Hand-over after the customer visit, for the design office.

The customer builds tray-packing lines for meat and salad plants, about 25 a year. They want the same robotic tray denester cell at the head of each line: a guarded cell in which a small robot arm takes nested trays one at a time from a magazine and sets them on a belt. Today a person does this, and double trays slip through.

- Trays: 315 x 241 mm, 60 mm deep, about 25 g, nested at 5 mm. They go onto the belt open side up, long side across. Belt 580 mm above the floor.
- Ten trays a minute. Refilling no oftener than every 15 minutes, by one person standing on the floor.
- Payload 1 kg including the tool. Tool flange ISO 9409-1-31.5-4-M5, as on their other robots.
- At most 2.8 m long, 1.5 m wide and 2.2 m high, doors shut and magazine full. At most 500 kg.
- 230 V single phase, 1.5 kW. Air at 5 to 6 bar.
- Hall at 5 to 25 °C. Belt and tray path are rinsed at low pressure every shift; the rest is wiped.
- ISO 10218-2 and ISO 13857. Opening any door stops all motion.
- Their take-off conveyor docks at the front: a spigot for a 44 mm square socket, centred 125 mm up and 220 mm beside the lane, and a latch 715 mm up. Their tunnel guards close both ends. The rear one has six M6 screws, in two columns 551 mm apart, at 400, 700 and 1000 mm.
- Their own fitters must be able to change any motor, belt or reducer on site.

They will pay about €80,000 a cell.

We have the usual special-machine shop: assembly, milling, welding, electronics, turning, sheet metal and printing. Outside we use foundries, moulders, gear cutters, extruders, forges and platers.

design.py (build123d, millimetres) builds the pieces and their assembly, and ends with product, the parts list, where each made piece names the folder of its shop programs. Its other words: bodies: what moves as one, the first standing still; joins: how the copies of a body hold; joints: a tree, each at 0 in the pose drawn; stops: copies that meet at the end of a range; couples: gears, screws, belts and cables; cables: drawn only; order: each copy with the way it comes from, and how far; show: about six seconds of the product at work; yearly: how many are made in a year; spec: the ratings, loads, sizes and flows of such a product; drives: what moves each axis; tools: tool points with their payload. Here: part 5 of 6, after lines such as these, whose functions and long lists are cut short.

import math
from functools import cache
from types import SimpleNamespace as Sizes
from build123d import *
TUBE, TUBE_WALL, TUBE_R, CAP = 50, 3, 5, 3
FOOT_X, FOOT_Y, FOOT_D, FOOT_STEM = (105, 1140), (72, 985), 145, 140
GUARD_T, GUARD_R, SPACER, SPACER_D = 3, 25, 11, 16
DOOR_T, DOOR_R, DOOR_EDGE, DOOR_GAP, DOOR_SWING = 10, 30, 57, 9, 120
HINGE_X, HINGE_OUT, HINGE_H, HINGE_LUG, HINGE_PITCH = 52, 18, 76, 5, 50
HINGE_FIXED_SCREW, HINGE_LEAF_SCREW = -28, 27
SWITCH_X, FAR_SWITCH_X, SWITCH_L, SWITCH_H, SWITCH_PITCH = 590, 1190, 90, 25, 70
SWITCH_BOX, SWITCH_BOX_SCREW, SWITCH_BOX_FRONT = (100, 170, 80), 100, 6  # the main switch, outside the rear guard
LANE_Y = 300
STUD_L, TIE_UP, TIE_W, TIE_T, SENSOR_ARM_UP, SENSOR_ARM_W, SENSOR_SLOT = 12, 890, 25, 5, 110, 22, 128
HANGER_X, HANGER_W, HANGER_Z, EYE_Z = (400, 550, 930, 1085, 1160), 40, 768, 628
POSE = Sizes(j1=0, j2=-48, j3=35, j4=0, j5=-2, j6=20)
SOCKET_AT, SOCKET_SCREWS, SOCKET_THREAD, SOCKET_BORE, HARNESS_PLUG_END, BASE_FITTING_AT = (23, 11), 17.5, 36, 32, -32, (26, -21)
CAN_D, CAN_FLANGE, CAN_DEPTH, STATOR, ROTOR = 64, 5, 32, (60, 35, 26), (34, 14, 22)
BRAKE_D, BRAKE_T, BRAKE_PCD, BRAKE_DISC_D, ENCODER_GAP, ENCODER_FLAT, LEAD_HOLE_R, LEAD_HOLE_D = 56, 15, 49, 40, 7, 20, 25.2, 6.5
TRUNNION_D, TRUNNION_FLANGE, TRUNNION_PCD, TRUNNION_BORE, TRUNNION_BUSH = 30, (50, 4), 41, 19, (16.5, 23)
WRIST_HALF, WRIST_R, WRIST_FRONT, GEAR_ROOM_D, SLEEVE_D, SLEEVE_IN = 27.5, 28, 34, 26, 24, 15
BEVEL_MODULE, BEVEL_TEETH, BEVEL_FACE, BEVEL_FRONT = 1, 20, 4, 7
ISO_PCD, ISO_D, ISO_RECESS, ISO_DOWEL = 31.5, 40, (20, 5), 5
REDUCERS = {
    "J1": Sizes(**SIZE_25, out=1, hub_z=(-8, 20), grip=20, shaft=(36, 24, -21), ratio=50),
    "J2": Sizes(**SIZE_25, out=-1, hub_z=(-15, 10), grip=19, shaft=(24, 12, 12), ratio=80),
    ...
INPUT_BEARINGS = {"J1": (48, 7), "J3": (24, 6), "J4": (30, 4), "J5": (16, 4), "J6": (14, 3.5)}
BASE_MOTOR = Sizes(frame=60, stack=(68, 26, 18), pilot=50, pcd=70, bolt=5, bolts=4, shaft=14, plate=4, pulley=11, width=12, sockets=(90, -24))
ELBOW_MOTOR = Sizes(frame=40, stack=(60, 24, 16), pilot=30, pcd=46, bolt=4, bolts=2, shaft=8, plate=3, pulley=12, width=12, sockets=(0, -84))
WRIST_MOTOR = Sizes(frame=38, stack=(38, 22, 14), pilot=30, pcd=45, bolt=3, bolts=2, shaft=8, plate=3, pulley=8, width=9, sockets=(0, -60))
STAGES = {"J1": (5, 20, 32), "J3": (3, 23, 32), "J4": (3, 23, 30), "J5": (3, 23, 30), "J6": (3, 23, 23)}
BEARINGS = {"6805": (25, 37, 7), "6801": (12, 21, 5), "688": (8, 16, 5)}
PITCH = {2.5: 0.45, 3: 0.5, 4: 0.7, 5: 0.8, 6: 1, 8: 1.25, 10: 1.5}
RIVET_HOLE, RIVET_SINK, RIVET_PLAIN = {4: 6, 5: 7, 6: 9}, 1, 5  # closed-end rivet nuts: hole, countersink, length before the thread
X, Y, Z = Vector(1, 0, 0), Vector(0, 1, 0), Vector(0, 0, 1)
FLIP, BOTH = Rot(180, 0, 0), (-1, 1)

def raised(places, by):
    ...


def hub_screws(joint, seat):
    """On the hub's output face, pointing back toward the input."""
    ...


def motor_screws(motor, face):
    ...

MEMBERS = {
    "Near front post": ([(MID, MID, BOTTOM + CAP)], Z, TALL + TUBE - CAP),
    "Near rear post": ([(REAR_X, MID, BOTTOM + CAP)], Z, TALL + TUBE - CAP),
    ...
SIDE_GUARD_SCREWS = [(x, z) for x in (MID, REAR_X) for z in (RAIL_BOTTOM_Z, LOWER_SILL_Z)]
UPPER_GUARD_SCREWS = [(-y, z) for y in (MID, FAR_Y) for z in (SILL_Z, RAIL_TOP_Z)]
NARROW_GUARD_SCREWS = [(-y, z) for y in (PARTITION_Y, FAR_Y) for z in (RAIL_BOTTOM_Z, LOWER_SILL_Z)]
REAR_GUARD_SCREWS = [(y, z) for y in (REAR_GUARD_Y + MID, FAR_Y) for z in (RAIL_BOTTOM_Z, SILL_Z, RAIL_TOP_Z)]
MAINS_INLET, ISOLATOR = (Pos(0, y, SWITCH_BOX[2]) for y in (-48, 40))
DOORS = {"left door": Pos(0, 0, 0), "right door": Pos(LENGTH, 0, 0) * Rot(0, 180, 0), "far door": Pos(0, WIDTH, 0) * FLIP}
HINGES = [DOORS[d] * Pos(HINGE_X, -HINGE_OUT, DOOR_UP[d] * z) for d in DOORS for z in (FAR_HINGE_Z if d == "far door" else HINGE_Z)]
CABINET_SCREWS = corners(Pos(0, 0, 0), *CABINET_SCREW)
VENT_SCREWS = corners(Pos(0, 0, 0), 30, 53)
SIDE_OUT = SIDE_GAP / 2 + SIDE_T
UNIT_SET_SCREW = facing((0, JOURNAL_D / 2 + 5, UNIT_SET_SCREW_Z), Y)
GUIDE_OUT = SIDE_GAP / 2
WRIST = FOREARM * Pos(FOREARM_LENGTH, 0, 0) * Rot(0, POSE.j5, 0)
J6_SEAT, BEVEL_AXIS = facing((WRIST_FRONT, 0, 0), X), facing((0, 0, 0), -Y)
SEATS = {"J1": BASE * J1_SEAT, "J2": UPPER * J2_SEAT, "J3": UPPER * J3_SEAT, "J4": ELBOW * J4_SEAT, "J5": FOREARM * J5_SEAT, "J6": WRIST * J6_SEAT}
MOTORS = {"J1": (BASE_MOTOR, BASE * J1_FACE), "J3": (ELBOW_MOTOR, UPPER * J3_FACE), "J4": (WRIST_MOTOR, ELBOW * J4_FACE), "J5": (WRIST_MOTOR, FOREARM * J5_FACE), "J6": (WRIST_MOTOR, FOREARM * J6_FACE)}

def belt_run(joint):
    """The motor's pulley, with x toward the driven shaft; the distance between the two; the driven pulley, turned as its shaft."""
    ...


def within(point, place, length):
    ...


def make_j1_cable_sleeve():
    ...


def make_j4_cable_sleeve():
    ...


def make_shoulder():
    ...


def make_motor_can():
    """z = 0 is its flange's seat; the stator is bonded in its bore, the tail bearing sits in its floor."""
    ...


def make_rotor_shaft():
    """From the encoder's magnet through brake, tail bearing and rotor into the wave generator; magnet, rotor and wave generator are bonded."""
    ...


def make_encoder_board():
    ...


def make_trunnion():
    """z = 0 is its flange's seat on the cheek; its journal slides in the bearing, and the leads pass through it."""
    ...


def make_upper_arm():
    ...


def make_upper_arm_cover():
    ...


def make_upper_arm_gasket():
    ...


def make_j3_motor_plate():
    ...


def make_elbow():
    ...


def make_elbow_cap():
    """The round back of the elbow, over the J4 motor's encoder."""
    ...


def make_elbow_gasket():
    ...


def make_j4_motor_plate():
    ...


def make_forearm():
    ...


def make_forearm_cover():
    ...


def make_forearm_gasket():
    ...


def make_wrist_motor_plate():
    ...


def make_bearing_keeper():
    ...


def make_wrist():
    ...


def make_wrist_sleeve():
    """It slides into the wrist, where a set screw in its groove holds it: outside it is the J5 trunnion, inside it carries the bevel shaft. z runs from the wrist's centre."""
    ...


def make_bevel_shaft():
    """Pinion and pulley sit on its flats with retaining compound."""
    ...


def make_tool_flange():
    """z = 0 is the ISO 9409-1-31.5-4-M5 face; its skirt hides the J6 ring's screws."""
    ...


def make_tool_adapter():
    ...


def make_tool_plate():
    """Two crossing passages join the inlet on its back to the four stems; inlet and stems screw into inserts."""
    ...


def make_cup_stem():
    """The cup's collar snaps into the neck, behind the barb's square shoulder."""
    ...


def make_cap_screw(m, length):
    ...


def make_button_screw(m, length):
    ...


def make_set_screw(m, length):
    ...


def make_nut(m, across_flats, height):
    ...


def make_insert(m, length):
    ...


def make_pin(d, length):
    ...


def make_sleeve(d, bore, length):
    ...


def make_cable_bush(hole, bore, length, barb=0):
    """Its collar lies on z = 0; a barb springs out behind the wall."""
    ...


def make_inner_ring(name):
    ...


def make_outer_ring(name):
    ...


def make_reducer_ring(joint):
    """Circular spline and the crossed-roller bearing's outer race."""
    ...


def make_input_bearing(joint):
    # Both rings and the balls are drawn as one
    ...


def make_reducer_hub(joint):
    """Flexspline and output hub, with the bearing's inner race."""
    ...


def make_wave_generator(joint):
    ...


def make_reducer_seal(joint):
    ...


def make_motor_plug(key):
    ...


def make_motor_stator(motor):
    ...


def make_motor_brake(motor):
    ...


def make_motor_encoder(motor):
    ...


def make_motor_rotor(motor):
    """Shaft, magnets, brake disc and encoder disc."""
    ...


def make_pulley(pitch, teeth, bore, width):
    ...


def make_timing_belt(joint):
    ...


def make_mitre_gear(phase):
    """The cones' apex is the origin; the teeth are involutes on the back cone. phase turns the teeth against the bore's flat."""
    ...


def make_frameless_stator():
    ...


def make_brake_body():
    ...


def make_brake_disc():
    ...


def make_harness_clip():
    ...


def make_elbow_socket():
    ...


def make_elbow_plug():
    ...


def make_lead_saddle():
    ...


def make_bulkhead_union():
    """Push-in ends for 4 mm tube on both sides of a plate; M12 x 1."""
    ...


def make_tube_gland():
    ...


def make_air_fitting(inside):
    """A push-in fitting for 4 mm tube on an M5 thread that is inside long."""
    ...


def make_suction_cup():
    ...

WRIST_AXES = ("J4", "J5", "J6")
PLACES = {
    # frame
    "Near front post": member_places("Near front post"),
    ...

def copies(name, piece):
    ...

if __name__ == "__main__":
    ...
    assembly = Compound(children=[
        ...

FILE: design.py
        *copies("Bulkhead union", make_bulkhead_union()),  # Bulkhead union
        *copies("Bulkhead nut", make_nut(12, 18, 6)),  # Bulkhead nut
        *copies("Shoulder", make_shoulder()),  # Shoulder
        *copies("J1 cable sleeve", make_j1_cable_sleeve()),  # J1 cable sleeve
        *copies("Motor can", make_motor_can()),  # Motor can
        *copies("Lead grommet", make_cable_bush(LEAD_HOLE_D, 4.8, 7)),  # Lead grommet
        *copies("J2 stator", make_frameless_stator()),  # J2 stator
        *copies("J2 rotor", make_sleeve(*ROTOR)),  # J2 rotor
        *copies("Rotor shaft", make_rotor_shaft()),  # Rotor shaft
        *copies("Tail bearing outer ring", make_outer_ring("6801")),  # Tail bearing outer ring
        *copies("Tail bearing inner ring", make_inner_ring("6801")),  # Tail bearing inner ring
        *copies("J2 brake", make_brake_body()),  # J2 brake
        *copies("J2 brake disc", make_brake_disc()),  # J2 brake disc
        *copies("Encoder magnet", make_pin(6, 3)),  # Encoder magnet
        *copies("Encoder spacer", make_sleeve(6, 3.2, ENCODER_GAP)),  # Encoder spacer
        *copies("Encoder board", make_encoder_board()),  # Encoder board
        *copies("Brake screw", make_cap_screw(3, 30)),  # Brake screw
        *copies("J2 reducer ring", make_reducer_ring("J2")),  # J2 reducer ring
        *copies("J2 reducer hub", make_reducer_hub("J2")),  # J2 reducer hub
        *copies("J2 wave generator", make_wave_generator("J2")),  # J2 wave generator
        *copies("J2 reducer seal", make_reducer_seal("J2")),  # J2 reducer seal
        *copies("J2 ring screw", make_cap_screw(4, 18)),  # J2 ring screw
        *copies("J2 hub screw", make_cap_screw(5, 35)),  # J2 hub screw
        *copies("Support bearing outer ring", make_outer_ring("6805")),  # Support bearing outer ring
        *copies("Support bearing inner ring", make_inner_ring("6805")),  # Support bearing inner ring
        *copies("Trunnion", make_trunnion()),  # Trunnion
        *copies("Trunnion bush", make_cable_bush(TRUNNION_BORE, *TRUNNION_BUSH, 0.4)),  # Trunnion bush
        *copies("Trunnion screw", make_cap_screw(4, 12)),  # Trunnion screw
        *copies("Upper arm", make_upper_arm()),  # Upper arm
        *copies("J3 reducer ring", make_reducer_ring("J3")),  # J3 reducer ring
        *copies("J3 reducer hub", make_reducer_hub("J3")),  # J3 reducer hub
        *copies("J3 wave generator", make_wave_generator("J3")),  # J3 wave generator
        *copies("J3 input bearing", make_input_bearing("J3")),  # J3 input bearing
        *copies("J3 reducer seal", make_reducer_seal("J3")),  # J3 reducer seal
        *copies("J3 ring screw", make_cap_screw(3, 16)),  # J3 ring screw
        *copies("J3 hub screw", make_cap_screw(4, 25)),  # J3 hub screw
        *copies("J3 motor", make_motor_stator(ELBOW_MOTOR)),  # J3 motor
        *copies("J3 motor brake", make_motor_brake(ELBOW_MOTOR)),  # J3 motor brake
        *copies("J3 motor encoder", make_motor_encoder(ELBOW_MOTOR)),  # J3 motor encoder
        *copies("J3 motor rotor", make_motor_rotor(ELBOW_MOTOR)),  # J3 motor rotor
        *copies("J3 motor plate", make_j3_motor_plate()),  # J3 motor plate
        *copies("J3 motor screw", make_cap_screw(4, 10)),  # J3 motor screw
        *copies("J3 plate screw", make_cap_screw(4, 10)),  # J3 plate screw
        *copies("J3 motor pulley", make_pulley(STAGES["J3"][0], STAGES["J3"][1], ELBOW_MOTOR.shaft, ELBOW_MOTOR.width)),  # J3 motor pulley
        *copies("J3 pulley", make_pulley(STAGES["J3"][0], STAGES["J3"][2], REDUCERS["J3"].shaft[0], ELBOW_MOTOR.width)),  # J3 pulley
        *copies("J3 belt", make_timing_belt("J3")),  # J3 belt
        *copies("Upper arm gasket", make_upper_arm_gasket()),  # Upper arm gasket
        *copies("Upper arm cover", make_upper_arm_cover()),  # Upper arm cover
        *copies("Upper cover screw", make_cap_screw(4, 25)),  # Upper cover screw
        *copies("Elbow", make_elbow()),  # Elbow
        *copies("J4 reducer ring", make_reducer_ring("J4")),  # J4 reducer ring
        *copies("J4 reducer hub", make_reducer_hub("J4")),  # J4 reducer hub
        *copies("J4 wave generator", make_wave_generator("J4")),  # J4 wave generator
        *copies("J4 input bearing", make_input_bearing("J4")),  # J4 input bearing
        *copies("J4 reducer seal", make_reducer_seal("J4")),  # J4 reducer seal
        *copies("J4 ring screw", make_cap_screw(3, 14)),  # J4 ring screw
        *copies("J4 hub screw", make_cap_screw(3, 20)),  # J4 hub screw
        *copies("Wrist motor", make_motor_stator(WRIST_MOTOR)),  # Wrist motor
        *copies("Wrist motor brake", make_motor_brake(WRIST_MOTOR)),  # Wrist motor brake
        *copies("Wrist motor encoder", make_motor_encoder(WRIST_MOTOR)),  # Wrist motor encoder
        *copies("Wrist motor rotor", make_motor_rotor(WRIST_MOTOR)),  # Wrist motor rotor
        *copies("J4 motor plate", make_j4_motor_plate()),  # J4 motor plate
        *copies("Wrist motor screw", make_cap_screw(3, 10)),  # Wrist motor screw
        *copies("Wrist plate screw", make_cap_screw(3, 10)),  # Wrist plate screw
        *copies("Wrist motor pulley", make_pulley(STAGES["J4"][0], STAGES["J4"][1], WRIST_MOTOR.shaft, WRIST_MOTOR.width)),  # Wrist motor pulley
        *copies("J4 pulley", make_pulley(STAGES["J4"][0], STAGES["J4"][2], REDUCERS["J4"].shaft[0], WRIST_MOTOR.width)),  # J4 pulley
        *copies("J4 belt", make_timing_belt("J4")),  # J4 belt
        *copies("Elbow gasket", make_elbow_gasket()),  # Elbow gasket
        *copies("Elbow cap", make_elbow_cap()),  # Elbow cap
        *copies("Elbow cap screw", make_cap_screw(3, 16)),  # Elbow cap screw
        *copies("Forearm", make_forearm()),  # Forearm
        *copies("J4 cable sleeve", make_j4_cable_sleeve()),  # J4 cable sleeve
        *copies("J5 reducer ring", make_reducer_ring("J5")),  # J5 reducer ring
        *copies("J5 reducer hub", make_reducer_hub("J5")),  # J5 reducer hub
        *copies("J5 wave generator", make_wave_generator("J5")),  # J5 wave generator
        *copies("J5 input bearing", make_input_bearing("J5")),  # J5 input bearing
        *copies("J5 reducer seal", make_reducer_seal("J5")),  # J5 reducer seal
        *copies("J5 ring screw", make_cap_screw(2.5, 12)),  # J5 ring screw
        *copies("J5 hub screw", make_cap_screw(2.5, 20)),  # J5 hub screw
        *copies("Wrist motor plate", make_wrist_motor_plate()),  # Wrist motor plate
        *copies("J5 pulley", make_pulley(STAGES["J5"][0], STAGES["J5"][2], REDUCERS["J5"].shaft[0], WRIST_MOTOR.width)),  # J5 pulley
        *copies("J5 belt", make_timing_belt("J5")),  # J5 belt
        *copies("J6 pulley", make_pulley(STAGES["J6"][0], STAGES["J6"][2], BEARINGS["688"][0], WRIST_MOTOR.width)),  # J6 pulley
        *copies("J6 belt", make_timing_belt("J6")),  # J6 belt
        *copies("Bearing keeper", make_bearing_keeper()),  # Bearing keeper
        *copies("Keeper screw", make_button_screw(3, 8)),  # Keeper screw
        *copies("Forearm gasket", make_forearm_gasket()),  # Forearm gasket
        *copies("Forearm cover", make_forearm_cover()),  # Forearm cover
        *copies("Forearm cover screw", make_cap_screw(3, 16)),  # Forearm cover screw
        *copies("Tube gland", make_tube_gland()),  # Tube gland
        *copies("Power plug", make_motor_plug(-1)),  # Power plug
        *copies("Encoder plug", make_motor_plug(1)),  # Encoder plug
        *copies("Harness clip", make_harness_clip()),  # Harness clip
        *copies("Clip screw", make_cap_screw(4, 10)),  # Clip screw
        *copies("Elbow socket", make_elbow_socket()),  # Elbow socket
        *copies("Elbow plug", make_elbow_plug()),  # Elbow plug
        *copies("Elbow socket screw", make_cap_screw(3, 8)),  # Elbow socket screw
        *copies("Lead saddle", make_lead_saddle()),  # Lead saddle
        *copies("Wrist", make_wrist()),  # Wrist
        *copies("Wrist sleeve", make_wrist_sleeve()),  # Wrist sleeve
        *copies("Sleeve set screw", make_set_screw(4, 16)),  # Sleeve set screw
        *copies("Bevel bearing outer ring", make_outer_ring("688")),  # Bevel bearing outer ring
        *copies("Bevel bearing inner ring", make_inner_ring("688")),  # Bevel bearing inner ring
        *copies("Bevel shaft", make_bevel_shaft()),  # Bevel shaft
        *copies("Bevel pinion", make_mitre_gear(0)),  # Bevel pinion
        *copies("Bevel wheel", make_mitre_gear(180 / BEVEL_TEETH)),  # Bevel wheel
        *copies("J6 reducer ring", make_reducer_ring("J6")),  # J6 reducer ring
        *copies("J6 reducer hub", make_reducer_hub("J6")),  # J6 reducer hub
        *copies("J6 wave generator", make_wave_generator("J6")),  # J6 wave generator
        *copies("J6 input bearing", make_input_bearing("J6")),  # J6 input bearing
        *copies("J6 reducer seal", make_reducer_seal("J6")),  # J6 reducer seal
        *copies("J6 ring screw", make_cap_screw(2.5, 12)),  # J6 ring screw
        *copies("Tool flange", make_tool_flange()),  # Tool flange
        *copies("J6 hub screw", make_cap_screw(2.5, 16)),  # J6 hub screw
        *copies("Tool dowel", make_pin(ISO_DOWEL, 12)),  # Tool dowel
        *copies("Tool adapter", make_tool_adapter()),  # Tool adapter
        *copies("Tool plate", make_tool_plate()),  # Tool plate
        *copies("Adapter screw", make_cap_screw(5, 20)),  # Adapter screw
        *copies("Tool screw", make_cap_screw(5, 25)),  # Tool screw
        *copies("Passage plug", make_set_screw(8, 16)),  # Passage plug
        *copies("Inlet insert", make_insert(5, 5)),  # Inlet insert
        *copies("Air fitting", make_air_fitting(4)),  # Air fitting
        *copies("Stem insert", make_insert(6, 9)),  # Stem insert
        *copies("Cup stem", make_cup_stem()),  # Cup stem
        *copies("Suction cup", make_suction_cup()),  # Suction cup
    ])

# ---------------------------------------------------------------- product
STAINLESS, EPDM, FOAM, ACETAL, GEAR_STEEL, BRIGHT_STEEL = "stainless steel 304", "rubber EPDM", "foam", "acetal (POM)", "alloy steel 42CrMo4", "steel"
ARM_PAINT, ARM_PLASTIC, TOOL_PLASTIC = "#aab4dc paint", "#b8c4ec plastic", "#8d90a6 plastic"
STACK_LIGHT = "three-tier LED stack light 24 V 3 W, 40 across, M20 fixing"
TEACH_PENDANT = "teach pendant 24 V with touch screen, enabling switch, two-channel emergency stop button and 7 m of cable"
STOP_STATION = "control station 24 V IP66 with two-channel emergency stop button and reset button"
GEARMOTOR = "washdown worm gear motor 230 V 90 W, 15:1, 93 rpm, hollow shaft 14"
SERVO_400 = "AC servo motor 200 V 400 W, 1.27 N m, 6000 rpm, with 24 V brake and absolute encoder"
SERVO_150 = "AC servo motor 200 V 150 W, 0.48 N m, 6000 rpm, with 24 V brake and absolute encoder"
SERVO_50 = "AC servo motor 200 V 50 W, 0.16 N m, 6000 rpm, with 24 V brake and absolute encoder"
FRAMELESS = "frameless servo motor 200 V 400 W, 0.96 N m, 6000 rpm, 60 across"
BRAKE = "spring-applied holding brake 24 V 7 W, 1 N m, 56 across"
SEALED_BEARING = "stainless ball bearing 6805-2RS, 25 x 37 x 7, with contact seals and H1 grease"
HARNESS_CONNECTOR = "keyed latching in-line connector, 26 ways, 230 V 3 A, with one 4 mm air contact and cable clamps"
ARM_WAYS = "56 ways, 230 V: 8 of 13 A and 48 of 7.5 A"


def made(folder, material, finish=None, **more):
    return {"folder": folder, "material": material, "finish": finish or material, **more}


def standard(name):
    return {"bought": name, "material": STAINLESS, "finish": STAINLESS}


def high_tensile(name):
    """Class 12.9, as the reducers need, under a zinc flake coat."""
    return {"bought": name, "material": GEAR_STEEL, "finish": "zinc steel"}


def unit(name, material, finish, grams, **more):
    return {"bought": name, "material": material, "finish": finish, "grams": grams, **more}


def thread(male, d, pitch, start, end):
    return {"male": male, "d": d, "pitch": pitch, "from": list(start), "to": list(end)}


def tapped_at(places, m, depth):
    return [thread(False, m, PITCH[m], p.position, (p * Pos(0, 0, -depth)).position) for p in places]


def rivet_nut(m, grams):
    return unit(f"closed-end rivet nut M{m}", STAINLESS, STAINLESS, grams, threads=tapped_at([Pos(0, 0, -RIVET_PLAIN)], m, 2 * m))


def reducer_name(joint):
    r = REDUCERS[joint]
    size = {110: 25, 80: 17, 70: 14, 56: 11}[r.d]
    return f"strain wave reducer size {size}, {r.ratio}:1, nickel-plated, with crossed-roller output bearing, input shaft in ball bearings and lip seal, for {joint}"


def belt_name(joint):
    pitch, small, large = STAGES[joint]
    teeth = round(2 * belt_run(joint)[1] / pitch + (small + large) / 2)
    return f"timing belt HTD {teeth * pitch}-{pitch}M-{MOTORS[joint][0].width - 3}"


def every(*names):
    """All copies of the pieces named; a name that ends in a number is that one copy."""
    return [copy for name in names for copy in ([name] if name not in PLACES else [f"{name}-{k + 1}" for k in range(len(PLACES[name]))])]


def some(name, *numbers):
    return [f"{name}-{k}" for k in numbers]


def place_of(copy):
    name, _, number = copy.rpartition("-")
    return PLACES[name][int(number) - 1]


def way(place, direction=Z):
    return [round(v, 6) for v in Vector((place * Pos(direction)).position - place.position).normalized()]


def spot(place, *point):
    return [round(v, 3) for v in (place * Pos(*point or (0, 0, 0))).position]


PIECES = {
    # frame
    "Near front post": made("near_front_post", STAINLESS),
    "Near rear post": made("near_rear_post", STAINLESS),
    "Far front post": made("far_front_post", STAINLESS),
    "Far rear post": made("far_rear_post", STAINLESS),
    "Bottom front rail": made("bottom_front_rail", STAINLESS),
    "Bottom rear rail": made("bottom_rear_rail", STAINLESS),
    "Long rail": made("long_rail", STAINLESS),
    "Bottom far rail": made("bottom_far_rail", STAINLESS),
    "Door sill": made("door_sill", STAINLESS),
    "Front upright": made("front_upright", STAINLESS),
    "Rear upright": made("rear_upright", STAINLESS),
    "Middle post": made("middle_post", STAINLESS),
    "Lintel": made("lintel", STAINLESS),
    "Rear rail": made("rear_rail", STAINLESS),
    "Cabinet rail": made("cabinet_rail", STAINLESS),
    "Top front rail": made("top_front_rail", STAINLESS),
    "Top rear rail": made("top_rear_rail", STAINLESS),
    "Top near rail": made("top_near_rail", STAINLESS),
    "Top far rail": made("top_far_rail", STAINLESS),
    "Near roof beam": made("near_roof_beam", STAINLESS),
    "Far roof beam": made("far_roof_beam", STAINLESS),
    "Cross beam": made("cross_beam", STAINLESS),
    "Beam tie": made("beam_tie", STAINLESS),
    "Short rail": made("short_rail", STAINLESS),
    "Docking socket": made("docking_socket", STAINLESS),
    "Docking lug": made("docking_lug", STAINLESS),
    "Tube cap": made("tube_cap", STAINLESS),
    "Near foot bracket": made("near_foot_bracket", STAINLESS),
    "Far foot bracket": made("far_foot_bracket", STAINLESS),
    "Drip pan": made("drip_pan", STAINLESS),
    "Near leg": made("near_leg", STAINLESS),
    "Far leg": made("far_leg", STAINLESS),
    "Gusset": made("gusset", STAINLESS),
    "Levelling foot": unit("hygienic levelling foot M20, disc 145", STAINLESS, STAINLESS, 1500, threads=[thread(True, 20, 2.5, (0, 0, 56), (0, 0, FOOT_STEM))]),
    "Foot nut": standard("ISO4032 M20"),
    "Large rivet nut": rivet_nut(6, 5),
    "Middle rivet nut": rivet_nut(5, 3),
    "Small rivet nut": rivet_nut(4, 2),
    "Top plate": made("top_plate", STAINLESS),
    "Arm plate": made("arm_plate", STAINLESS),
    "Plate spacer": made("plate_spacer", STAINLESS),
    "Plate screw": standard("ISO10642 M10x70"),
    # guards, doors, roof
    "Side guard": made("side_guard", STAINLESS),
    "Upper guard": made("upper_guard", STAINLESS),
    "Narrow guard": made("narrow_guard", STAINLESS),
    "Rear guard": made("rear_guard", STAINLESS),
    "Guard spacer": made("guard_spacer", STAINLESS),
    "Guard screw": standard("ISO7380 M6x25"),
    "Door leaf": made("door_leaf", "PC", "clear"),
    "Far door": made("far_door", "PC", "clear"),
    "Hinge block": unit("stainless guard door hinge 76 with stop", STAINLESS, STAINLESS, 260),
    "Hinge leaf": unit("stainless guard door hinge 76 with stop", STAINLESS, STAINLESS, 160, threads=[thread(False, 6, 1, (HINGE_LEAF_SCREW, HINGE_OUT - DOOR_T, k * HINGE_PITCH / 2), (HINGE_LEAF_SCREW, 0, k * HINGE_PITCH / 2)) for k in BOTH]),
    "Hinge screw": standard("ISO4762 M6x25"),
    "Leaf washer": unit("large washer ISO 7093 M6", STAINLESS, STAINLESS, 3),
    "Leaf screw": standard("ISO7380 M6x18"),
    "Handle": made("handle", STAINLESS),
    "Handle washer": unit("large washer ISO 7093 M5", STAINLESS, STAINLESS, 1.5),
    "Handle screw": standard("ISO7380 M5x20"),
    "Door switch": unit("coded safety door switch 24 V, two channels, with holding magnet", "PBT-GF30", "red plastic", 90),
    "Switch screw": standard("ISO4762 M4x35"),
    "Switch key": unit("coded actuator for a safety door switch", "PBT-GF30", "red plastic", 45, threads=[thread(False, 4, 0.7, (k * SWITCH_PITCH / 2, 0, 0), (k * SWITCH_PITCH / 2, 0, 12)) for k in BOTH]),
    "Key washer": unit("large washer ISO 7093 M4", STAINLESS, STAINLESS, 0.8),
    "Key screw": standard("ISO7380 M4x20"),
    "Roof standoff": made("roof_standoff", STAINLESS),
    "Roof": made("roof", "PC", "clear"),
    "Roof washer": standard("ISO7089 M6"),
    "Roof screw": standard("ISO7380 M6x50"),
    "Light base": unit(STACK_LIGHT, "PC", "dark grey plastic", 110, threads=[thread(True, 20, 1.5, (0, 0, 0), (0, 0, -20))]),
    "Green lens": unit(STACK_LIGHT, "PC", "#2f9a35 plastic", 35),
    "Amber lens": unit(STACK_LIGHT, "PC", "#d0a020 plastic", 35),
    "Red lens": unit(STACK_LIGHT, "PC", "#b42020 plastic", 35),
    "Light cap": unit(STACK_LIGHT, "PC", "dark grey plastic", 30),
    "Light nut": standard("ISO4035 M20x1.5"),
    "Pendant cable grommet": unit("cord grip grommet for a 25.4 hole and a 7 mm cable", EPDM, "grey rubber", 4),
    "Station cable grommet": unit("cord grip grommet for a 25.4 hole and a 7 mm cable", EPDM, "grey rubber", 4),
    "Pendant hook": made("pendant_hook", STAINLESS),
    "Hook screw": standard("ISO7380 M5x14"),
    "Hook nut": standard("ISO7040 M5"),
    "Pendant": unit(TEACH_PENDANT, "PC-ABS", ARM_PLASTIC, 1400),
    "Stop button": unit(TEACH_PENDANT, "PC-ABS", ARM_PLASTIC, 20),
    # hood and magazine
    "Near hood wall": made("near_hood_wall", STAINLESS),
    "Far hood wall": made("far_hood_wall", STAINLESS),
    "Hood top": made("hood_top", STAINLESS),
    "Hood frame": made("hood_frame", STAINLESS),
    "Hood screw": standard("ISO7380 M6x16"),
    "Mouth plate": made("mouth_plate", STAINLESS),
    "Mouth screw": standard("ISO7380 M5x16"),
    "Lower rail": made("lower_rail", STAINLESS),
    "Upper rail": made("upper_rail", STAINLESS),
    "Lower rail foot": made("lower_rail_foot", STAINLESS),
    "Upper rail foot": made("upper_rail_foot", STAINLESS),
    "Star knob": unit("stainless star knob screw M8x20", STAINLESS, STAINLESS, 60, threads=[thread(True, 8, 1.25, (0, 0, 0), (0, 0, -20))]),
    "Cross tie": made("cross_tie", STAINLESS),
    "Sensor arm": made("sensor_arm", STAINLESS, threads=[thread(False, 12, 1, (0, 0, 0), (0, 0, -TIE_T))]),
    "Weld stud": unit("weld stud ISO 13918 M5x12", STAINLESS, STAINLESS, 2, threads=[thread(True, 5, 0.8, (0, 0, STUD_L), (0, 0, 1))]),
    "Tie nut": standard("ISO7040 M5"),
    "Retainer": made("retainer", "stainless spring steel 301"),
    "Retainer screw": standard("ISO7380 M4x8"),
    "Photo eye": unit("diffuse photoelectric sensor M12, 24 V PNP", STAINLESS, STAINLESS, 18, threads=[thread(True, 12, 1, (0, 0, -5), (0, 0, 20))]),
    "Eye nut": standard("ISO4035 M12x1"),
    # conveyor
    "Bearer": made("bearer", STAINLESS),
    "Bearer plate": made("bearer_plate", STAINLESS),
    "Bearer shim": made("bearer_shim", STAINLESS),
    "Bearer rivet nut": rivet_nut(6, 5),
    "Bearer screw": standard("ISO4762 M8x20"),
    "Near side": made("near_side", STAINLESS),
    "Far side": made("far_side", STAINLESS),
    "Side screw": standard("ISO7380 M6x16"),
    "Slider bed": made("slider_bed", STAINLESS),
    "Bed screw": standard("ISO7380 M6x14"),
    "Bed nut": standard("ISO7040 M6"),
    "Tail guard": made("tail_guard", STAINLESS),
    "Tail rivet nut": rivet_nut(6, 5),
    "Tail screw": standard("ISO7380 M6x16"),
    "Idler roller": made("idler_roller", STAINLESS),
    "Drive roller": made("drive_roller", STAINLESS),
    "Conveyor belt": unit("endless food-grade PU conveyor belt 50 x 2020", "TPU", "#202024 plastic", 240),
    "Bearing housing": unit("stainless two-bolt flange bearing unit, bore 20", STAINLESS, STAINLESS, 170),
    "Bearing insert": unit("stainless two-bolt flange bearing unit, bore 20", "stainless steel 420", STAINLESS, 60, threads=tapped_at([UNIT_SET_SCREW], 4, 5)),
    "Bearing set screw": standard("ISO4026 M4x5"),
    "Unit screw": standard("ISO4762 M8x22"),
    "Unit nut": standard("ISO7040 M8"),
    "Drive key": unit("parallel key DIN 6885 A 5x5x30", STAINLESS, STAINLESS, 6),
    "Gearmotor": unit(GEARMOTOR, "aluminium A380", "light grey paint", 4200),
    "Gearmotor output": unit(GEARMOTOR, STAINLESS, STAINLESS, 300),
    "Gearbox spacer": made("gearbox_spacer", STAINLESS),
    "Gearbox screw": standard("ISO4762 M6x45"),
    "Gearbox nut": standard("ISO7040 M6"),
    "Tray guide": made("tray_guide", "HDPE", "#2a2a90 plastic"),
    "Guide hanger": made("guide_hanger", STAINLESS, threads=[thread(False, 12, 1, (0, LANE_Y - SIDE_OUT - TUBE, EYE_Z), (0, LANE_Y - GUIDE_OUT - TUBE, EYE_Z))]),
    "Hanger screw": standard("ISO7380 M6x16"),
    "Guide screw": standard("ISO7380 M5x14"),
    # cabinet and air
    "Cabinet": made("cabinet", STAINLESS),
    "Lid rivet nut": rivet_nut(4, 2),
    "Cabinet lid": made("cabinet_lid", STAINLESS),
    "Lid gasket": made("lid_gasket", FOAM, "black rubber"),
    "Lid screw": standard("ISO7380 M4x12"),
    "Mounting plate": made("mounting_plate", "aluminium 5052-H32"),
    "Cabinet screw": standard("ISO4762 M6x25"),
    "Collar stud": unit("collar weld stud M6x14 for mounting plates, collar 11 high", STAINLESS, STAINLESS, 9, threads=[thread(True, 6, 1, (0, 0, SPACER + 14), (0, 0, SPACER + 1))]),
    "Plate nut": standard("ISO7040 M6"),
    "Filter fan": unit("filter fan 24 V 5 W, 40 m3/h, with hose-proof hood IPX5, for a 92 cut-out", "PC-ABS V0", "light grey plastic", 430, threads=tapped_at([p * FLIP for p in VENT_SCREWS], 4, 8)),
    "Outlet filter": unit("exhaust filter with hose-proof hood IPX5, for a 92 cut-out", "PC-ABS V0", "light grey plastic", 280, threads=tapped_at([p * FLIP for p in VENT_SCREWS], 4, 8)),
    "Vent screw": standard("ISO7380 M4x8"),
    "Gland": unit("cable gland M25x1.5 with multi-hole seal", "PA6", "grey plastic", 25, threads=[thread(True, 25, 1.5, (0, 0, 0), (0, 0, -10))]),
    "Mains inlet": unit("mains inlet 230 V 16 A with earth, M25 fixing", "PA6-GF30 V0", "blue plastic", 90, threads=[thread(True, 25, 1.5, (0, 0, 0), (0, 0, -12))]),
    "Isolator": unit("lockable two-pole main switch 230 V 20 A, M25 fixing", "PA6-GF30 V0", "red plastic", 130, threads=[thread(True, 25, 1.5, (0, 0, 0), (0, 0, -12))]),
    "Isolator box": unit("insulating enclosure IP66, 100 x 170 x 80, two M25 entries and a cable gland", "PC V0", "light grey plastic", 380, threads=[thread(False, 25, 1.5, p.position, p.position - Z * SWITCH_BOX_FRONT) for p in (MAINS_INLET, ISOLATOR)]),
    "Stop station": unit(STOP_STATION, "PC-ABS V0", "yellow plastic", 240),
    "Station stop button": unit(STOP_STATION, "PC-ABS V0", "red plastic", 20),
    "Reset button": unit(STOP_STATION, "PC-ABS V0", "blue plastic", 8),
    "Box screw": standard("ISO7380 M5x14"),
    "Box nut": standard("ISO7040 M5"),
    "Panel nut": unit("lock nut M25x1.5", "brass C360", "chrome", 12, threads=[thread(False, 25, 1.5, (0, 0, 0), (0, 0, 5))]),
    "Mounting rail": unit("top-hat rail EN 60715 35 x 7.5 x 460", "galvanised steel DX51D", "zinc steel", 160),
    "Rail screw": standard("ISO7380 M4x10"),
    "Rail nut": standard("ISO10511 M4"),
    "Breaker": unit("two-pole circuit breaker 230 V 16 A, rail clip", "PC-ABS V0", "white plastic", 240),
    "Line filter": unit("line filter 230 V 16 A, rail clip", "PC-ABS V0", "light grey plastic", 650),
    "Contactor": unit("safety contactor 230 V 20 A, coil 24 V, mirror contact, rail clip", "PC-ABS V0", "dark grey plastic", 360),
    "Power supply": unit("power supply 230 V to 24 V 10 A 240 W, rail clip", "PC-ABS V0", "light grey plastic", 1000),
    "Braking resistor": unit("braking resistor 47 ohm 100 W with thermal switch, rail clip", "PC-ABS V0", "light grey plastic", 500),
    "Safety relay": unit("configurable two-channel safety relay 24 V, 20 inputs, rail clip", "PC-ABS V0", "yellow plastic", 300),
    "Logic controller": unit("logic controller 24 V, 14 inputs, 10 outputs, rail clip", "PC-ABS V0", "dark grey plastic", 420),
    "Network switch": unit("five-port Ethernet switch 24 V, rail clip", "PC-ABS V0", "dark grey plastic", 260),
    "Motion controller": unit("six-axis robot motion controller 24 V with safety board, rail clip", "PC-ABS V0", "dark grey plastic", 1200),
    "Servo drive": unit("servo drive 230 V 400 W, 8.5 A peak, with field bus, DC link terminals, brake chopper, brake output and safe torque off, rail clip", "PC-ABS V0", "black plastic", 900),
    "Belt inverter": unit("frequency inverter 230 V 200 W with safe torque off, rail clip", "PC-ABS V0", "black plastic", 700),
    "Terminal strip": unit("terminal blocks with earth terminals, 40 ways, rail clip", "PC-ABS V0", "grey plastic", 450),
    "Earth lock washer": unit("serrated lock washer DIN 6798 A M5", STAINLESS, STAINLESS, 0.3),
    "Earth lug": unit("ring cable lug M5 for 2.5 mm2", "copper", "tin", 1.5),
    "Earth screw": standard("ISO7380 M5x12"),
    "Earth nut": standard("ISO7040 M5"),
    "Interface board": made("interface_board", "FR4", "green"),
    "Board standoff": standard("STANDOFF M3x10"),
    "Board screw": standard("ISO4762 M3x6"),
    "Ejector": unit("compact vacuum ejector 24 V with supply and blow-off valves, filter and vacuum switch", "PA6-GF30", ARM_PLASTIC, 280),
    "Ejector screw": standard("ISO7380 M5x16"),
    "Air regulator": unit("filter-regulator G1/4 with 24 V dump valve and pressure switch", "aluminium A380", "light grey paint", 520),
    "Regulator screw": standard("ISO7380 M5x16"),
    "Cable cleat": unit("stand-off cable cleat", "PA6", "black plastic", 12),
    "Cleat screw": standard("ISO7380 M5x16"),

    # arm: base and J1
    "Base": made("base", "aluminium A356", "#2a22b0 paint"),
    "Foot dowel": standard("ISO2338 6x20"),
    "Foot washer": standard("ISO7089 M8"),
    "Foot screw": standard("ISO4762 M8x25"),
    "J1 reducer ring": unit(reducer_name("J1"), GEAR_STEEL, BRIGHT_STEEL, 330),
    "J1 reducer hub": unit(reducer_name("J1"), GEAR_STEEL, BRIGHT_STEEL, 800),
    "J1 wave generator": unit(reducer_name("J1"), GEAR_STEEL, BRIGHT_STEEL, 270),
    "J1 input bearing": unit(reducer_name("J1"), "bearing steel 100Cr6", BRIGHT_STEEL, 29),
    "J1 reducer seal": unit(reducer_name("J1"), "rubber FKM", "black rubber", 4),
    "J1 ring screw": high_tensile("ISO4762 M4x18"),
    "J1 hub screw": high_tensile("ISO4762 M5x30"),
    "J1 motor": unit(SERVO_400, "aluminium 6063-T6", "black paint", 760, threads=tapped_at(motor_screws(BASE_MOTOR, Pos(0, 0, 0)), BASE_MOTOR.bolt, 10)),
    "J1 motor brake": unit(SERVO_400, "steel C45", BRIGHT_STEEL, 380),
    "J1 motor encoder": unit(SERVO_400, "PBT-GF30", "red plastic", 70),
    "J1 motor rotor": unit(SERVO_400, "steel C45", BRIGHT_STEEL, 290),
    "J1 motor plate": made("j1_motor_plate", STAINLESS),
    "J1 motor screw": standard("ISO4762 M5x12"),
    "J1 pillar": made("j1_pillar", STAINLESS),
    "J1 plate screw": standard("ISO4762 M5x35"),
    "J1 motor pulley": unit("timing pulley HTD 5M with flanges and D-bore, for J1 motor", "aluminium 6061-T6", "aluminium", 22),
    "J1 pulley": unit("timing pulley HTD 5M with flanges and D-bore, for J1", "aluminium 6061-T6", "aluminium", 45),
    "J1 belt": unit(belt_name("J1"), "rubber CR", "black rubber", 9),
    "Stop pin": standard("ISO2338 10x22"),
    "Connector gasket": made("connector_gasket", EPDM, "black rubber"),
    "Connector plate": made("connector_plate", STAINLESS),
    "Connector screw": standard("ISO7380 M4x12"),
    "Base socket": unit(f"keyed circular through-wall socket, {ARM_WAYS}", "zinc", "chrome", 110, threads=[thread(True, SOCKET_THREAD, 1.5, (0, 0, 4 * k), (0, 0, 16 * k)) for k in BOTH]),
    "Socket screw": standard("ISO7380 M3x6"),
    "Trunk plug": unit(f"keyed circular hybrid plug with boot, {ARM_WAYS}", "PA6", ARM_PLASTIC, 200, threads=[thread(False, SOCKET_THREAD, 1.5, (0, 0, 7), (0, 0, 16))]),
    "Harness plug": unit(f"keyed circular hybrid plug with cable clamp, {ARM_WAYS}", "PA6", "black plastic", 60, threads=[thread(False, SOCKET_THREAD, 1.5, (0, 0, -8), (0, 0, -16))]),
    "Battery board": made("battery_board", "FR4", "green"),
    "Bulkhead union": unit("push-in bulkhead union M12x1 for 4 mm tube", "brass C360", "chrome", 14, threads=[thread(True, 12, 1, (0, 0, 0), (0, 0, -14))]),
    "Bulkhead nut": standard("ISO4035 M12x1"),
    # arm: shoulder and J2
    "Shoulder": made("shoulder", "aluminium A356", "#b4b4b8 paint"),
    "J1 cable sleeve": made("j1_cable_sleeve", ACETAL, "white plastic"),
    "Motor can": made("motor_can", "aluminium 6061-T6"),
    "Lead grommet": unit("cable grommet for a 6.5 hole", EPDM, "black rubber", 0.3),
    "J2 stator": unit(FRAMELESS, "electrical steel M270-35A", "copper", 330),
    "J2 rotor": unit(FRAMELESS, "steel C45", BRIGHT_STEEL, 115),
    "Rotor shaft": made("rotor_shaft", "stainless steel 303"),
    "Tail bearing outer ring": {"bought": "BEARING 6801"},
    "Tail bearing inner ring": {"bought": "BEARING 6801"},
    "J2 brake": unit(BRAKE, "steel C45", "blackened steel", 210),
    "J2 brake disc": unit(BRAKE, "steel C45", BRIGHT_STEEL, 29),
    "Encoder magnet": unit("diametrically magnetised encoder magnet 6 x 3", "steel C45", "chrome", 0.6),
    "Encoder spacer": unit("spacer 6 x 3.2 x 7", "brass C360", "brass", 1),
    "Encoder board": made("encoder_board", "FR4", "green"),
    "Brake screw": standard("ISO4762 M3x30"),
    "J2 reducer ring": unit(reducer_name("J2"), GEAR_STEEL, BRIGHT_STEEL, 330),
    "J2 reducer hub": unit(reducer_name("J2"), GEAR_STEEL, BRIGHT_STEEL, 740),
    "J2 wave generator": unit(reducer_name("J2"), GEAR_STEEL, BRIGHT_STEEL, 190),
    "J2 reducer seal": unit(reducer_name("J2"), "rubber FKM", "black rubber", 4),
    "J2 ring screw": high_tensile("ISO4762 M4x18"),
    "J2 hub screw": high_tensile("ISO4762 M5x35"),
    "Support bearing outer ring": unit(SEALED_BEARING, "stainless steel 420", STAINLESS, 14),
    "Support bearing inner ring": unit(SEALED_BEARING, "stainless steel 420", STAINLESS, 8),
    "Trunnion": made("trunnion", "stainless steel 303"),
    "Trunnion bush": unit("slit snap-in cable bush for a 19 hole", "PA6", "black plastic", 2),
    "Trunnion screw": standard("ISO4762 M4x12"),
    # arm: upper arm and J3
    "Upper arm": made("upper_arm", "aluminium A356", ARM_PAINT),
    "J3 reducer ring": unit(reducer_name("J3"), GEAR_STEEL, BRIGHT_STEEL, 130),
    "J3 reducer hub": unit(reducer_name("J3"), GEAR_STEEL, BRIGHT_STEEL, 400),
    "J3 wave generator": unit(reducer_name("J3"), GEAR_STEEL, BRIGHT_STEEL, 95),
    "J3 input bearing": unit(reducer_name("J3"), "bearing steel 100Cr6", BRIGHT_STEEL, 10),
    "J3 reducer seal": unit(reducer_name("J3"), "rubber FKM", "black rubber", 2),
    "J3 ring screw": high_tensile("ISO4762 M3x16"),
    "J3 hub screw": high_tensile("ISO4762 M4x25"),
    "J3 motor": unit(SERVO_150, "aluminium 6063-T6", "black paint", 360, threads=tapped_at(motor_screws(ELBOW_MOTOR, Pos(0, 0, 0)), ELBOW_MOTOR.bolt, 10)),
    "J3 motor brake": unit(SERVO_150, "steel C45", BRIGHT_STEEL, 170),
    "J3 motor encoder": unit(SERVO_150, "PBT-GF30", "red plastic", 40),
    "J3 motor rotor": unit(SERVO_150, "steel C45", BRIGHT_STEEL, 110),
    "J3 motor plate": made("j3_motor_plate", STAINLESS),
    "J3 motor screw": standard("ISO4762 M4x10"),
    "J3 plate screw": standard("ISO4762 M4x10"),
    "J3 motor pulley": unit("timing pulley HTD 3M with flanges and D-bore, for J3 motor", "aluminium 6061-T6", "aluminium", 10),
    "J3 pulley": unit("timing pulley HTD 3M with flanges and D-bore, for J3", "aluminium 6061-T6", "aluminium", 19),
    "J3 belt": unit(belt_name("J3"), "rubber CR", "black rubber", 8),
    "Upper arm gasket": made("upper_arm_gasket", FOAM, "black rubber"),
    "Upper arm cover": made("upper_arm_cover", "PA12", ARM_PAINT),
    "Upper cover screw": standard("ISO4762 M4x25"),
    # arm: elbow and J4
    "Elbow": made("elbow", "aluminium A356", ARM_PAINT),
    "J4 reducer ring": unit(reducer_name("J4"), GEAR_STEEL, BRIGHT_STEEL, 95),
    "J4 reducer hub": unit(reducer_name("J4"), GEAR_STEEL, BRIGHT_STEEL, 230),
    "J4 wave generator": unit(reducer_name("J4"), GEAR_STEEL, BRIGHT_STEEL, 70),
    "J4 input bearing": unit(reducer_name("J4"), "bearing steel 100Cr6", BRIGHT_STEEL, 7),
    "J4 reducer seal": unit(reducer_name("J4"), "rubber FKM", "black rubber", 1),
    "J4 ring screw": high_tensile("ISO4762 M3x14"),
    "J4 hub screw": high_tensile("ISO4762 M3x20"),
    "Wrist motor": unit(SERVO_50, "aluminium 6063-T6", "black paint", 190, threads=tapped_at(motor_screws(WRIST_MOTOR, Pos(0, 0, 0)), WRIST_MOTOR.bolt, 10)),
    "Wrist motor brake": unit(SERVO_50, "steel C45", BRIGHT_STEEL, 130),
    "Wrist motor encoder": unit(SERVO_50, "PBT-GF30", "red plastic", 30),
    "Wrist motor rotor": unit(SERVO_50, "steel C45", BRIGHT_STEEL, 60),
    "J4 motor plate": made("j4_motor_plate", STAINLESS),
    "Wrist motor screw": standard("ISO4762 M3x10"),
    "Wrist plate screw": standard("ISO4762 M3x10"),
    "Wrist motor pulley": unit("timing pulley HTD 3M with flanges and D-bore, for the wrist", "aluminium 6061-T6", "aluminium", 8),
    "J4 pulley": unit("timing pulley HTD 3M with flanges and D-bore, for J4", "aluminium 6061-T6", "aluminium", 8),
    "J4 belt": unit(belt_name("J4"), "rubber CR", "black rubber", 4),
    "Elbow gasket": made("elbow_gasket", FOAM, "black rubber"),
    "Elbow cap": made("elbow_cap", "PA12", ARM_PAINT),
    "Elbow cap screw": standard("ISO4762 M3x16"),
    # arm: forearm, J5 and J6
    "Forearm": made("forearm", "aluminium A356", ARM_PAINT),
    "J4 cable sleeve": made("j4_cable_sleeve", ACETAL, "white plastic"),
    "J5 reducer ring": unit(reducer_name("J5"), GEAR_STEEL, BRIGHT_STEEL, 55),
    "J5 reducer hub": unit(reducer_name("J5"), GEAR_STEEL, BRIGHT_STEEL, 130),
    "J5 wave generator": unit(reducer_name("J5"), GEAR_STEEL, BRIGHT_STEEL, 35),
    "J5 input bearing": unit(reducer_name("J5"), "bearing steel 100Cr6", BRIGHT_STEEL, 3),
    "J5 reducer seal": unit(reducer_name("J5"), "rubber FKM", "black rubber", 1),
    "J5 ring screw": high_tensile("ISO4762 M2.5x12"),
    "J5 hub screw": high_tensile("ISO4762 M2.5x20"),
    "Wrist motor plate": made("wrist_motor_plate", STAINLESS),
    "J5 pulley": unit("timing pulley HTD 3M with flanges and D-bore, for J5", "aluminium 6061-T6", "aluminium", 14),
    "J5 belt": unit(belt_name("J5"), "rubber CR", "black rubber", 4),
    "J6 pulley": unit("timing pulley HTD 3M with flanges and D-bore, for J6", "aluminium 6061-T6", "aluminium", 8),
    "J6 belt": unit(belt_name("J6"), "rubber CR", "black rubber", 4),
    "Bearing keeper": made("bearing_keeper", STAINLESS),
    "Keeper screw": standard("ISO7380 M3x8"),
    "Forearm gasket": made("forearm_gasket", FOAM, "black rubber"),
    "Forearm cover": made("forearm_cover", "PA12", ARM_PAINT),
    "Forearm cover screw": standard("ISO4762 M3x16"),
    "Tube gland": unit("cable gland M8 for 3 to 5 across", "brass C360", "chrome", 7, threads=[thread(True, 8, 1.25, (0, 0, 0), (0, 0, -8))]),
    "Power plug": unit("keyed latching motor plug, 6 ways, 230 V 9 A peak", "PA6 V0", "black plastic", 2),
    "Encoder plug": unit("keyed latching signal plug, 6 ways and screen", "PA6 V0", "white plastic", 2),
    "Harness clip": unit("stand-off harness clip for a 13 bundle", "PA6", "black plastic", 2),
    "Clip screw": standard("ISO4762 M4x10"),
    "Elbow socket": unit(HARNESS_CONNECTOR, "PA6-GF30 V0", "black plastic", 10),
    "Elbow plug": unit(HARNESS_CONNECTOR, "PA6-GF30 V0", "white plastic", 8),
    "Elbow socket screw": standard("ISO4762 M3x8"),
    "Lead saddle": unit("bonded cable saddle with tie", "PA6", "white plastic", 1),
    "Wrist": made("wrist", "aluminium 6061-T6", "#9a9ca8 paint"),
    "Wrist sleeve": made("wrist_sleeve", "stainless steel 303"),
    "Sleeve set screw": standard("ISO4026 M4x16"),
    "Bevel bearing outer ring": {"bought": "BEARING 688"},
    "Bevel bearing inner ring": {"bought": "BEARING 688"},
    "Bevel shaft": made("bevel_shaft", "stainless steel 303"),
    "Bevel pinion": unit("hardened mitre gear, module 1, 20 teeth, D-bore 8, tooth on the flat", "steel C45", BRIGHT_STEEL, 11),
    "Bevel wheel": unit("hardened mitre gear, module 1, 20 teeth, D-bore 8, gap on the flat", "steel C45", BRIGHT_STEEL, 11),
    "J6 reducer ring": unit(reducer_name("J6"), GEAR_STEEL, BRIGHT_STEEL, 52),
    "J6 reducer hub": unit(reducer_name("J6"), GEAR_STEEL, BRIGHT_STEEL, 115, threads=tapped_at(raised(hub_screws("J6", Pos(0, 0, 0)), 8), 2.5, 8)),
    "J6 wave generator": unit(reducer_name("J6"), GEAR_STEEL, BRIGHT_STEEL, 38),
    "J6 input bearing": unit(reducer_name("J6"), "bearing steel 100Cr6", BRIGHT_STEEL, 2),
    "J6 reducer seal": unit(reducer_name("J6"), "rubber FKM", "black rubber", 1),
    "J6 ring screw": high_tensile("ISO4762 M2.5x12"),
    "Tool flange": made("tool_flange", "aluminium 7075-T6"),
    "J6 hub screw": high_tensile("ISO4762 M2.5x16"),
    # suction tool
    "Tool dowel": standard("ISO2338 5x12"),
    "Tool adapter": made("tool_adapter", ACETAL, TOOL_PLASTIC),
    "Tool plate": made("tool_plate", ACETAL, TOOL_PLASTIC),
    "Adapter screw": standard("ISO4762 M5x20"),
    "Tool screw": standard("ISO4762 M5x25"),
    "Passage plug": standard("ISO4026 M8x16"),
    "Inlet insert": {"bought": "INSERT M5x5"},
    "Air fitting": unit("push-in fitting M5 with sealing ring, for 4 mm tube", "brass C360", "chrome", 4, threads=[thread(True, 5, 0.8, (0, 0, 0), (0, 0, -4))]),
    "Stem insert": {"bought": "INSERT M6x9"},
    "Cup stem": made("cup_stem", "stainless steel 316", threads=[thread(True, 6, 1, (0, 0, -1.5), (0, 0, -8.5))]),
    "Suction cup": unit("bellows suction cup 40, food-grade silicone", "silicone", "#8d90a6 rubber", 10),
}


def reducer(joint, *parts):
    whole = ["reducer ring", "reducer seal", "reducer hub", "wave generator"] + ["input bearing"] * (joint in INPUT_BEARINGS)
    return every(*(f"{joint} {part}" for part in parts or whole))


def servo(joint):
    """The copies of a joint's motor: stator, brake, encoder, rotor."""
    name, k = ("Wrist", WRIST_AXES.index(joint) + 1) if joint in WRIST_AXES else (joint, 1)
    return [f"{name} motor{part}-{k}" for part in ("", " brake", " encoder", " rotor")]


def motor_pulley(joint):
    return f"Wrist motor pulley-{WRIST_AXES.index(joint) + 1}" if joint in WRIST_AXES else f"{joint} motor pulley-1"


def motor_plugs(joint):
    return [f"{kind} plug-{list(MOTORS).index(joint) + 1}" for kind in ("Power", "Encoder")]


def door_parts(number, leaf, hinges, keys):
    fasteners = [f"{name} {kind}-{k}" for kind in ("washer", "screw") for name, numbers in (("Leaf", hinges), ("Handle", [number]), ("Key", keys)) for n in numbers for k in (2 * n - 1, 2 * n)]
    return [leaf, f"Handle-{number}", *some("Switch key", *keys), *some("Hinge leaf", *hinges), *fasteners]


DOOR_BODIES = {"left door": door_parts(1, "Door leaf-1", (1, 2), [1]), "right door": door_parts(2, "Door leaf-2", (3, 4), [2]), "far door": door_parts(3, "Far door-1", (5, 6, 7), [3, 4])}
BODIES = {
    "frame": ["Near front post-1"],
    "shoulder": every("Shoulder", "J1 reducer hub", "J1 input bearing", "J1 hub screw", "J1 cable sleeve", "Stop pin-2", "Motor can", "Lead grommet", "J2 stator", "Tail bearing outer ring", "J2 brake", "Encoder spacer", "Encoder board", "Brake screw", "J2 reducer hub", "J2 hub screw", "Support bearing outer ring-1"),
    "upper arm": every("Upper arm", "J2 reducer ring", "J2 reducer seal", "J2 ring screw", "Trunnion", "Trunnion bush", "Trunnion screw", *some("Support bearing inner ring", 1, 2), "J3 reducer ring", "J3 reducer seal", "J3 ring screw", *servo("J3")[:3],
                       "J3 motor plate", "J3 motor screw", "J3 plate screw", "J3 belt", *motor_plugs("J3"), "Harness clip", "Clip screw", "Upper arm gasket", "Upper arm cover", "Upper cover screw"),
    "elbow": every("Elbow", "J3 reducer hub", "J3 input bearing", "J3 hub screw", "Support bearing outer ring-2", "J4 reducer ring", "J4 reducer seal", "J4 ring screw", *servo("J4")[:3], "J4 motor plate", *some("Wrist motor screw", 1, 2),
                   *some("Wrist plate screw", 1, 2), "J4 belt", *motor_plugs("J4"), "Elbow socket", "Elbow plug", "Elbow socket screw", "Elbow gasket", "Elbow cap", "Elbow cap screw"),
    "forearm": every("Forearm", "J4 reducer hub", "J4 input bearing", "J4 hub screw", "J4 cable sleeve", "J5 reducer ring", "J5 reducer seal", "J5 ring screw", *servo("J5")[:3], *servo("J6")[:3], "Wrist motor plate", *some("Wrist motor screw", 3, 4, 5, 6),
                     *some("Wrist plate screw", 3, 4, 5, 6), "J5 belt", "J6 belt", *motor_plugs("J5"), *motor_plugs("J6"), "Lead saddle", "Support bearing outer ring-3", "Bearing keeper", "Keeper screw", "Forearm gasket", "Forearm cover", "Forearm cover screw", "Tube gland"),
    "wrist": every("Wrist", "J5 reducer hub", "J5 input bearing", "J5 hub screw", "Wrist sleeve", "Sleeve set screw", "Support bearing inner ring-3", "Bevel bearing outer ring", "J6 reducer ring", "J6 reducer seal", "J6 ring screw"),
    "tool": every("Tool flange", "J6 reducer hub", "J6 input bearing", "J6 hub screw", "Tool dowel", "Tool adapter", "Adapter screw", "Tool plate", "Tool screw", "Passage plug", "Stem insert", "Cup stem", "Suction cup", "Inlet insert", "Air fitting"),
    **{f"{j} input": every(f"{j} wave generator", f"{j} pulley") for j in ("J1", "J3", "J4", "J5")},
    "J2 input": every("J2 wave generator", "Rotor shaft", "J2 rotor", "Tail bearing inner ring", "J2 brake disc", "Encoder magnet"),
    "J6 input": every("J6 wave generator", "Bevel wheel"),
    "J6 bevel": every("Bevel shaft", "Bevel pinion", "Bevel bearing inner ring", "J6 pulley"),
    **{f"{j} rotor": [servo(j)[3], motor_pulley(j)] for j in MOTORS},
    **DOOR_BODIES,
    "idler roller": every("Idler roller", *some("Bearing insert", 1, 2), *some("Bearing set screw", 1, 2)),
    "drive roller": every("Drive roller", *some("Bearing insert", 3, 4), *some("Bearing set screw", 3, 4), "Drive key", "Gearmotor output"),
}


def hinge(name, on_body, moves, place, limits=None, **more):
    return {"name": name, "type": "hinge", "on": on_body, "moves": moves, "at": spot(place), "axis": way(place), **({"range": list(limits)} if limits else {}), **more}


# Ranges as the controller counts them, less the pose as drawn. J3 counts from a forearm square to the upper arm.
# They are the arm's own: within them the tool can reach guards, belt and shoulder, so the controller's safety board fences its room.
CARRIER = {"J1": "frame", "J2": "shoulder", "J3": "upper arm", "J4": "elbow", "J5": "forearm", "J6": "wrist"}
MOVED = dict(zip(CARRIER, ("shoulder", "upper arm", "elbow", "forearm", "wrist", "tool")))
RANGES = {"J1": (-170, 170), "J2": (-113, 113), "J3": (-225, 51), "J4": (-200, 200), "J5": (-135, 135), "J6": (-360, 360)}
JOINTS = [
    *(hinge(j, CARRIER[j], MOVED[j], SEATS[j], [end - getattr(POSE, j.lower()) for end in RANGES[j]]) for j in CARRIER),
    *(hinge(f"{j} input", CARRIER[j], f"{j} input", SEATS[j]) for j in CARRIER),
    hinge("J6 bevel", "wrist", "J6 bevel", WRIST * BEVEL_AXIS * Pos(0, 0, WRIST_HALF)),
    *(hinge(f"{j} rotor", CARRIER[j] if j != "J6" else "forearm", f"{j} rotor", MOTORS[j][1]) for j in MOTORS),
    *(hinge(d, "frame", d, HINGES[2 * k] * FLIP, (0, DOOR_SWING)) for k, d in enumerate(DOORS)),
    hinge("belt", "frame", "drive roller", PLACES["Drive roller"][0]),
    hinge("idler", "frame", "idler roller", PLACES["Idler roller"][0]),
]
COUPLES = [
    *({"follows": f"{j} input", "drive": j, "ratio": -REDUCERS[j].ratio, "between": reducer(j, "wave generator", "reducer hub"), "unit": True} for j in CARRIER if j != "J2"),
    {"follows": "J2 input", "drive": "J2", "ratio": REDUCERS["J2"].ratio + 1, "between": reducer("J2", "wave generator", "reducer ring"), "unit": True},
    {"follows": "J6 bevel", "drive": "J6 input", "ratio": -1, "between": ["Bevel pinion-1", "Bevel wheel-1"]},
    *({"follows": f"{j} rotor", "drive": f"{j} input" if j != "J6" else "J6 bevel", "between": [motor_pulley(j), f"{j} pulley-1"], "belt": f"{j} belt-1"} for j in MOTORS),
    *({"follows": "idler", "drive": "belt", "between": ["Idler roller-1", "Drive roller-1"], "belt": copy} for copy in every("Conveyor belt")),
]
# Rated torque lies within the reducer's permitted mean and within the motor's rating through the gearing at 70 %; peak within the reducer's limit for starting and stopping.
# Speeds are those of 6000 rpm.
RATINGS = {"J1": (51, 100, 450), "J2": (54, 100, 444), "J3": (21, 45, 514), "J4": (5.4, 18, 552), "J5": (4.5, 8.3, 552), "J6": (3, 8.3, 720)}
DRIVES = [
    *({"joint": j, "by": ["J2 stator-1", "J2 rotor-1"] if j == "J2" else servo(j)[::3], "rated": rated, "peak": peak, "speed": speed, "brake": True, **({"with": "J5"} if j == "J6" else {})} for j, (rated, peak, speed) in RATINGS.items()),
    {"joint": "belt", "by": ["Gearmotor-1", "Gearmotor output-1"], "rated": 7, "peak": 14, "speed": 558},
]


TUBES = [(copy, place_of(copy), MEMBERS[copy.rpartition("-")[0]][2]) for copy in every(*MEMBERS)]


def with_its_tube(points):
    return [(copy, other) for copy, point in points for other, place, length in TUBES if other != copy and within(point, place, length)]


def butt_welds():
    """Each tube's end is TIG welded all round to the tube that it meets."""
    ends = [(copy, (place * Pos(0, 0, z)).position) for copy, place, length in TUBES for z in (-1, length + 1)]
    return with_its_tube(ends + [(copy, (place_of(copy) * Pos(0, 0, CAP + 1)).position) for copy in every("Tube cap")])


RAIL_COPIES, RAIL_FOOT_COPIES = every("Lower rail", "Upper rail"), every("Lower rail foot", "Upper rail foot")
FRAME_RIVET_NUTS = ("Large rivet nut", "Middle rivet nut", "Small rivet nut")
SPACED = {"Side guard": SIDE_GUARD_SCREWS, "Upper guard": UPPER_GUARD_SCREWS, "Narrow guard": NARROW_GUARD_SCREWS, "Rear guard": REAR_GUARD_SCREWS, "Cabinet": CABINET_SCREWS}
SPACER_WELDS = list(zip(every("Guard spacer"), (f"{name}-1" for name, screws in SPACED.items() for _ in screws)))
WELDS = [
    *butt_welds(),
    *((copy, "Long rail-1") for copy in every("Near foot bracket", "Near leg")),
    *((copy, "Bottom far rail-1") for copy in every("Far foot bracket")),
    *((copy, "Long rail-3") for copy in every("Near leg")),
    *((copy, "Long rail-2") for copy in every("Far leg")),
    ("Far leg-1", "Cabinet rail-1"), ("Drip pan-1", "Bottom front rail-1"), ("Drip pan-1", "Bottom rear rail-1"), ("Gusset-1", "Near rear post-1"), ("Gusset-2", "Rear upright-1"),
    *((copy, wall) for copy in every("Hood top", "Hood frame") for wall in every("Near hood wall", "Far hood wall")),
    *zip(RAIL_FOOT_COPIES, RAIL_COPIES), *zip(every("Weld stud"), RAIL_COPIES[:3] + RAIL_COPIES[2:3] + every("Cabinet", "Cabinet lid")),
    *((plate, f"Bearer-{k // 2 + 1}") for k, plate in enumerate(every("Bearer plate"))),
    ("Docking lug-1", "Near front post-1"), *SPACER_WELDS, *((copy, "Cabinet-1") for copy in every("Collar stud")),
]
PRESSED = [
    *zip(every("Support bearing outer ring"), every("Shoulder", "Elbow", "Forearm")),
    ("Lead grommet-1", "Motor can-1"),  # a rubber grommet that is oversize until it sits; it is drawn as it sits
    ("Tail bearing inner ring-1", "Rotor shaft-1"), ("Tool dowel-1", "Tool flange-1"), ("Drive key-1", "Drive roller-1"),
    *zip(every("Stop pin"), every("Base", "Shoulder")),
    *((copy, "Arm plate-1") for copy in every("Foot dowel")),
    *((copy, "Tool plate-1") for copy in every("Stem insert", "Inlet insert")),  # knurled, and set hot
    *zip(every("Board standoff"), ["Mounting plate-1"] * 4 + ["Connector plate-1"] * 2),
]
# Slip fits with retaining compound; pulleys, gears and the J2 wave generator take their torque on a flat. The lid's gasket is self-adhesive.
BONDED = [
    *((motor_pulley(j), servo(j)[3]) for j in MOTORS),
    *((f"{j} pulley-1", f"{j} wave generator-1") for j in MOTORS if j != "J6"),
    *((copy, "Rotor shaft-1") for copy in every("J2 rotor", "J2 wave generator", "Encoder magnet")),
    *((copy, "Bevel shaft-1") for copy in every("Bevel pinion", "J6 pulley", "Bevel bearing inner ring")),
    *((copy, "Wrist sleeve-1") for copy in every("Bevel bearing outer ring")), ("Tail bearing outer ring-1", "Motor can-1"),
    ("Bevel wheel-1", "J6 wave generator-1"), ("J2 stator-1", "Motor can-1"), ("Lid gasket-1", "Cabinet lid-1"), *((copy, "Forearm-1") for copy in every("Lead saddle")),
]
RIVET_NUTS = [
    *with_its_tube([(copy, place_of(copy).position) for copy in every(*FRAME_RIVET_NUTS)]),
    *((copy, f"Bearer-{k // 2 + 1}") for k, copy in enumerate(every("Bearer rivet nut"))),
    *((copy, "Tail guard-1") for copy in every("Tail rivet nut")),
    *((copy, "Cabinet-1") for copy in every("Lid rivet nut")),
]
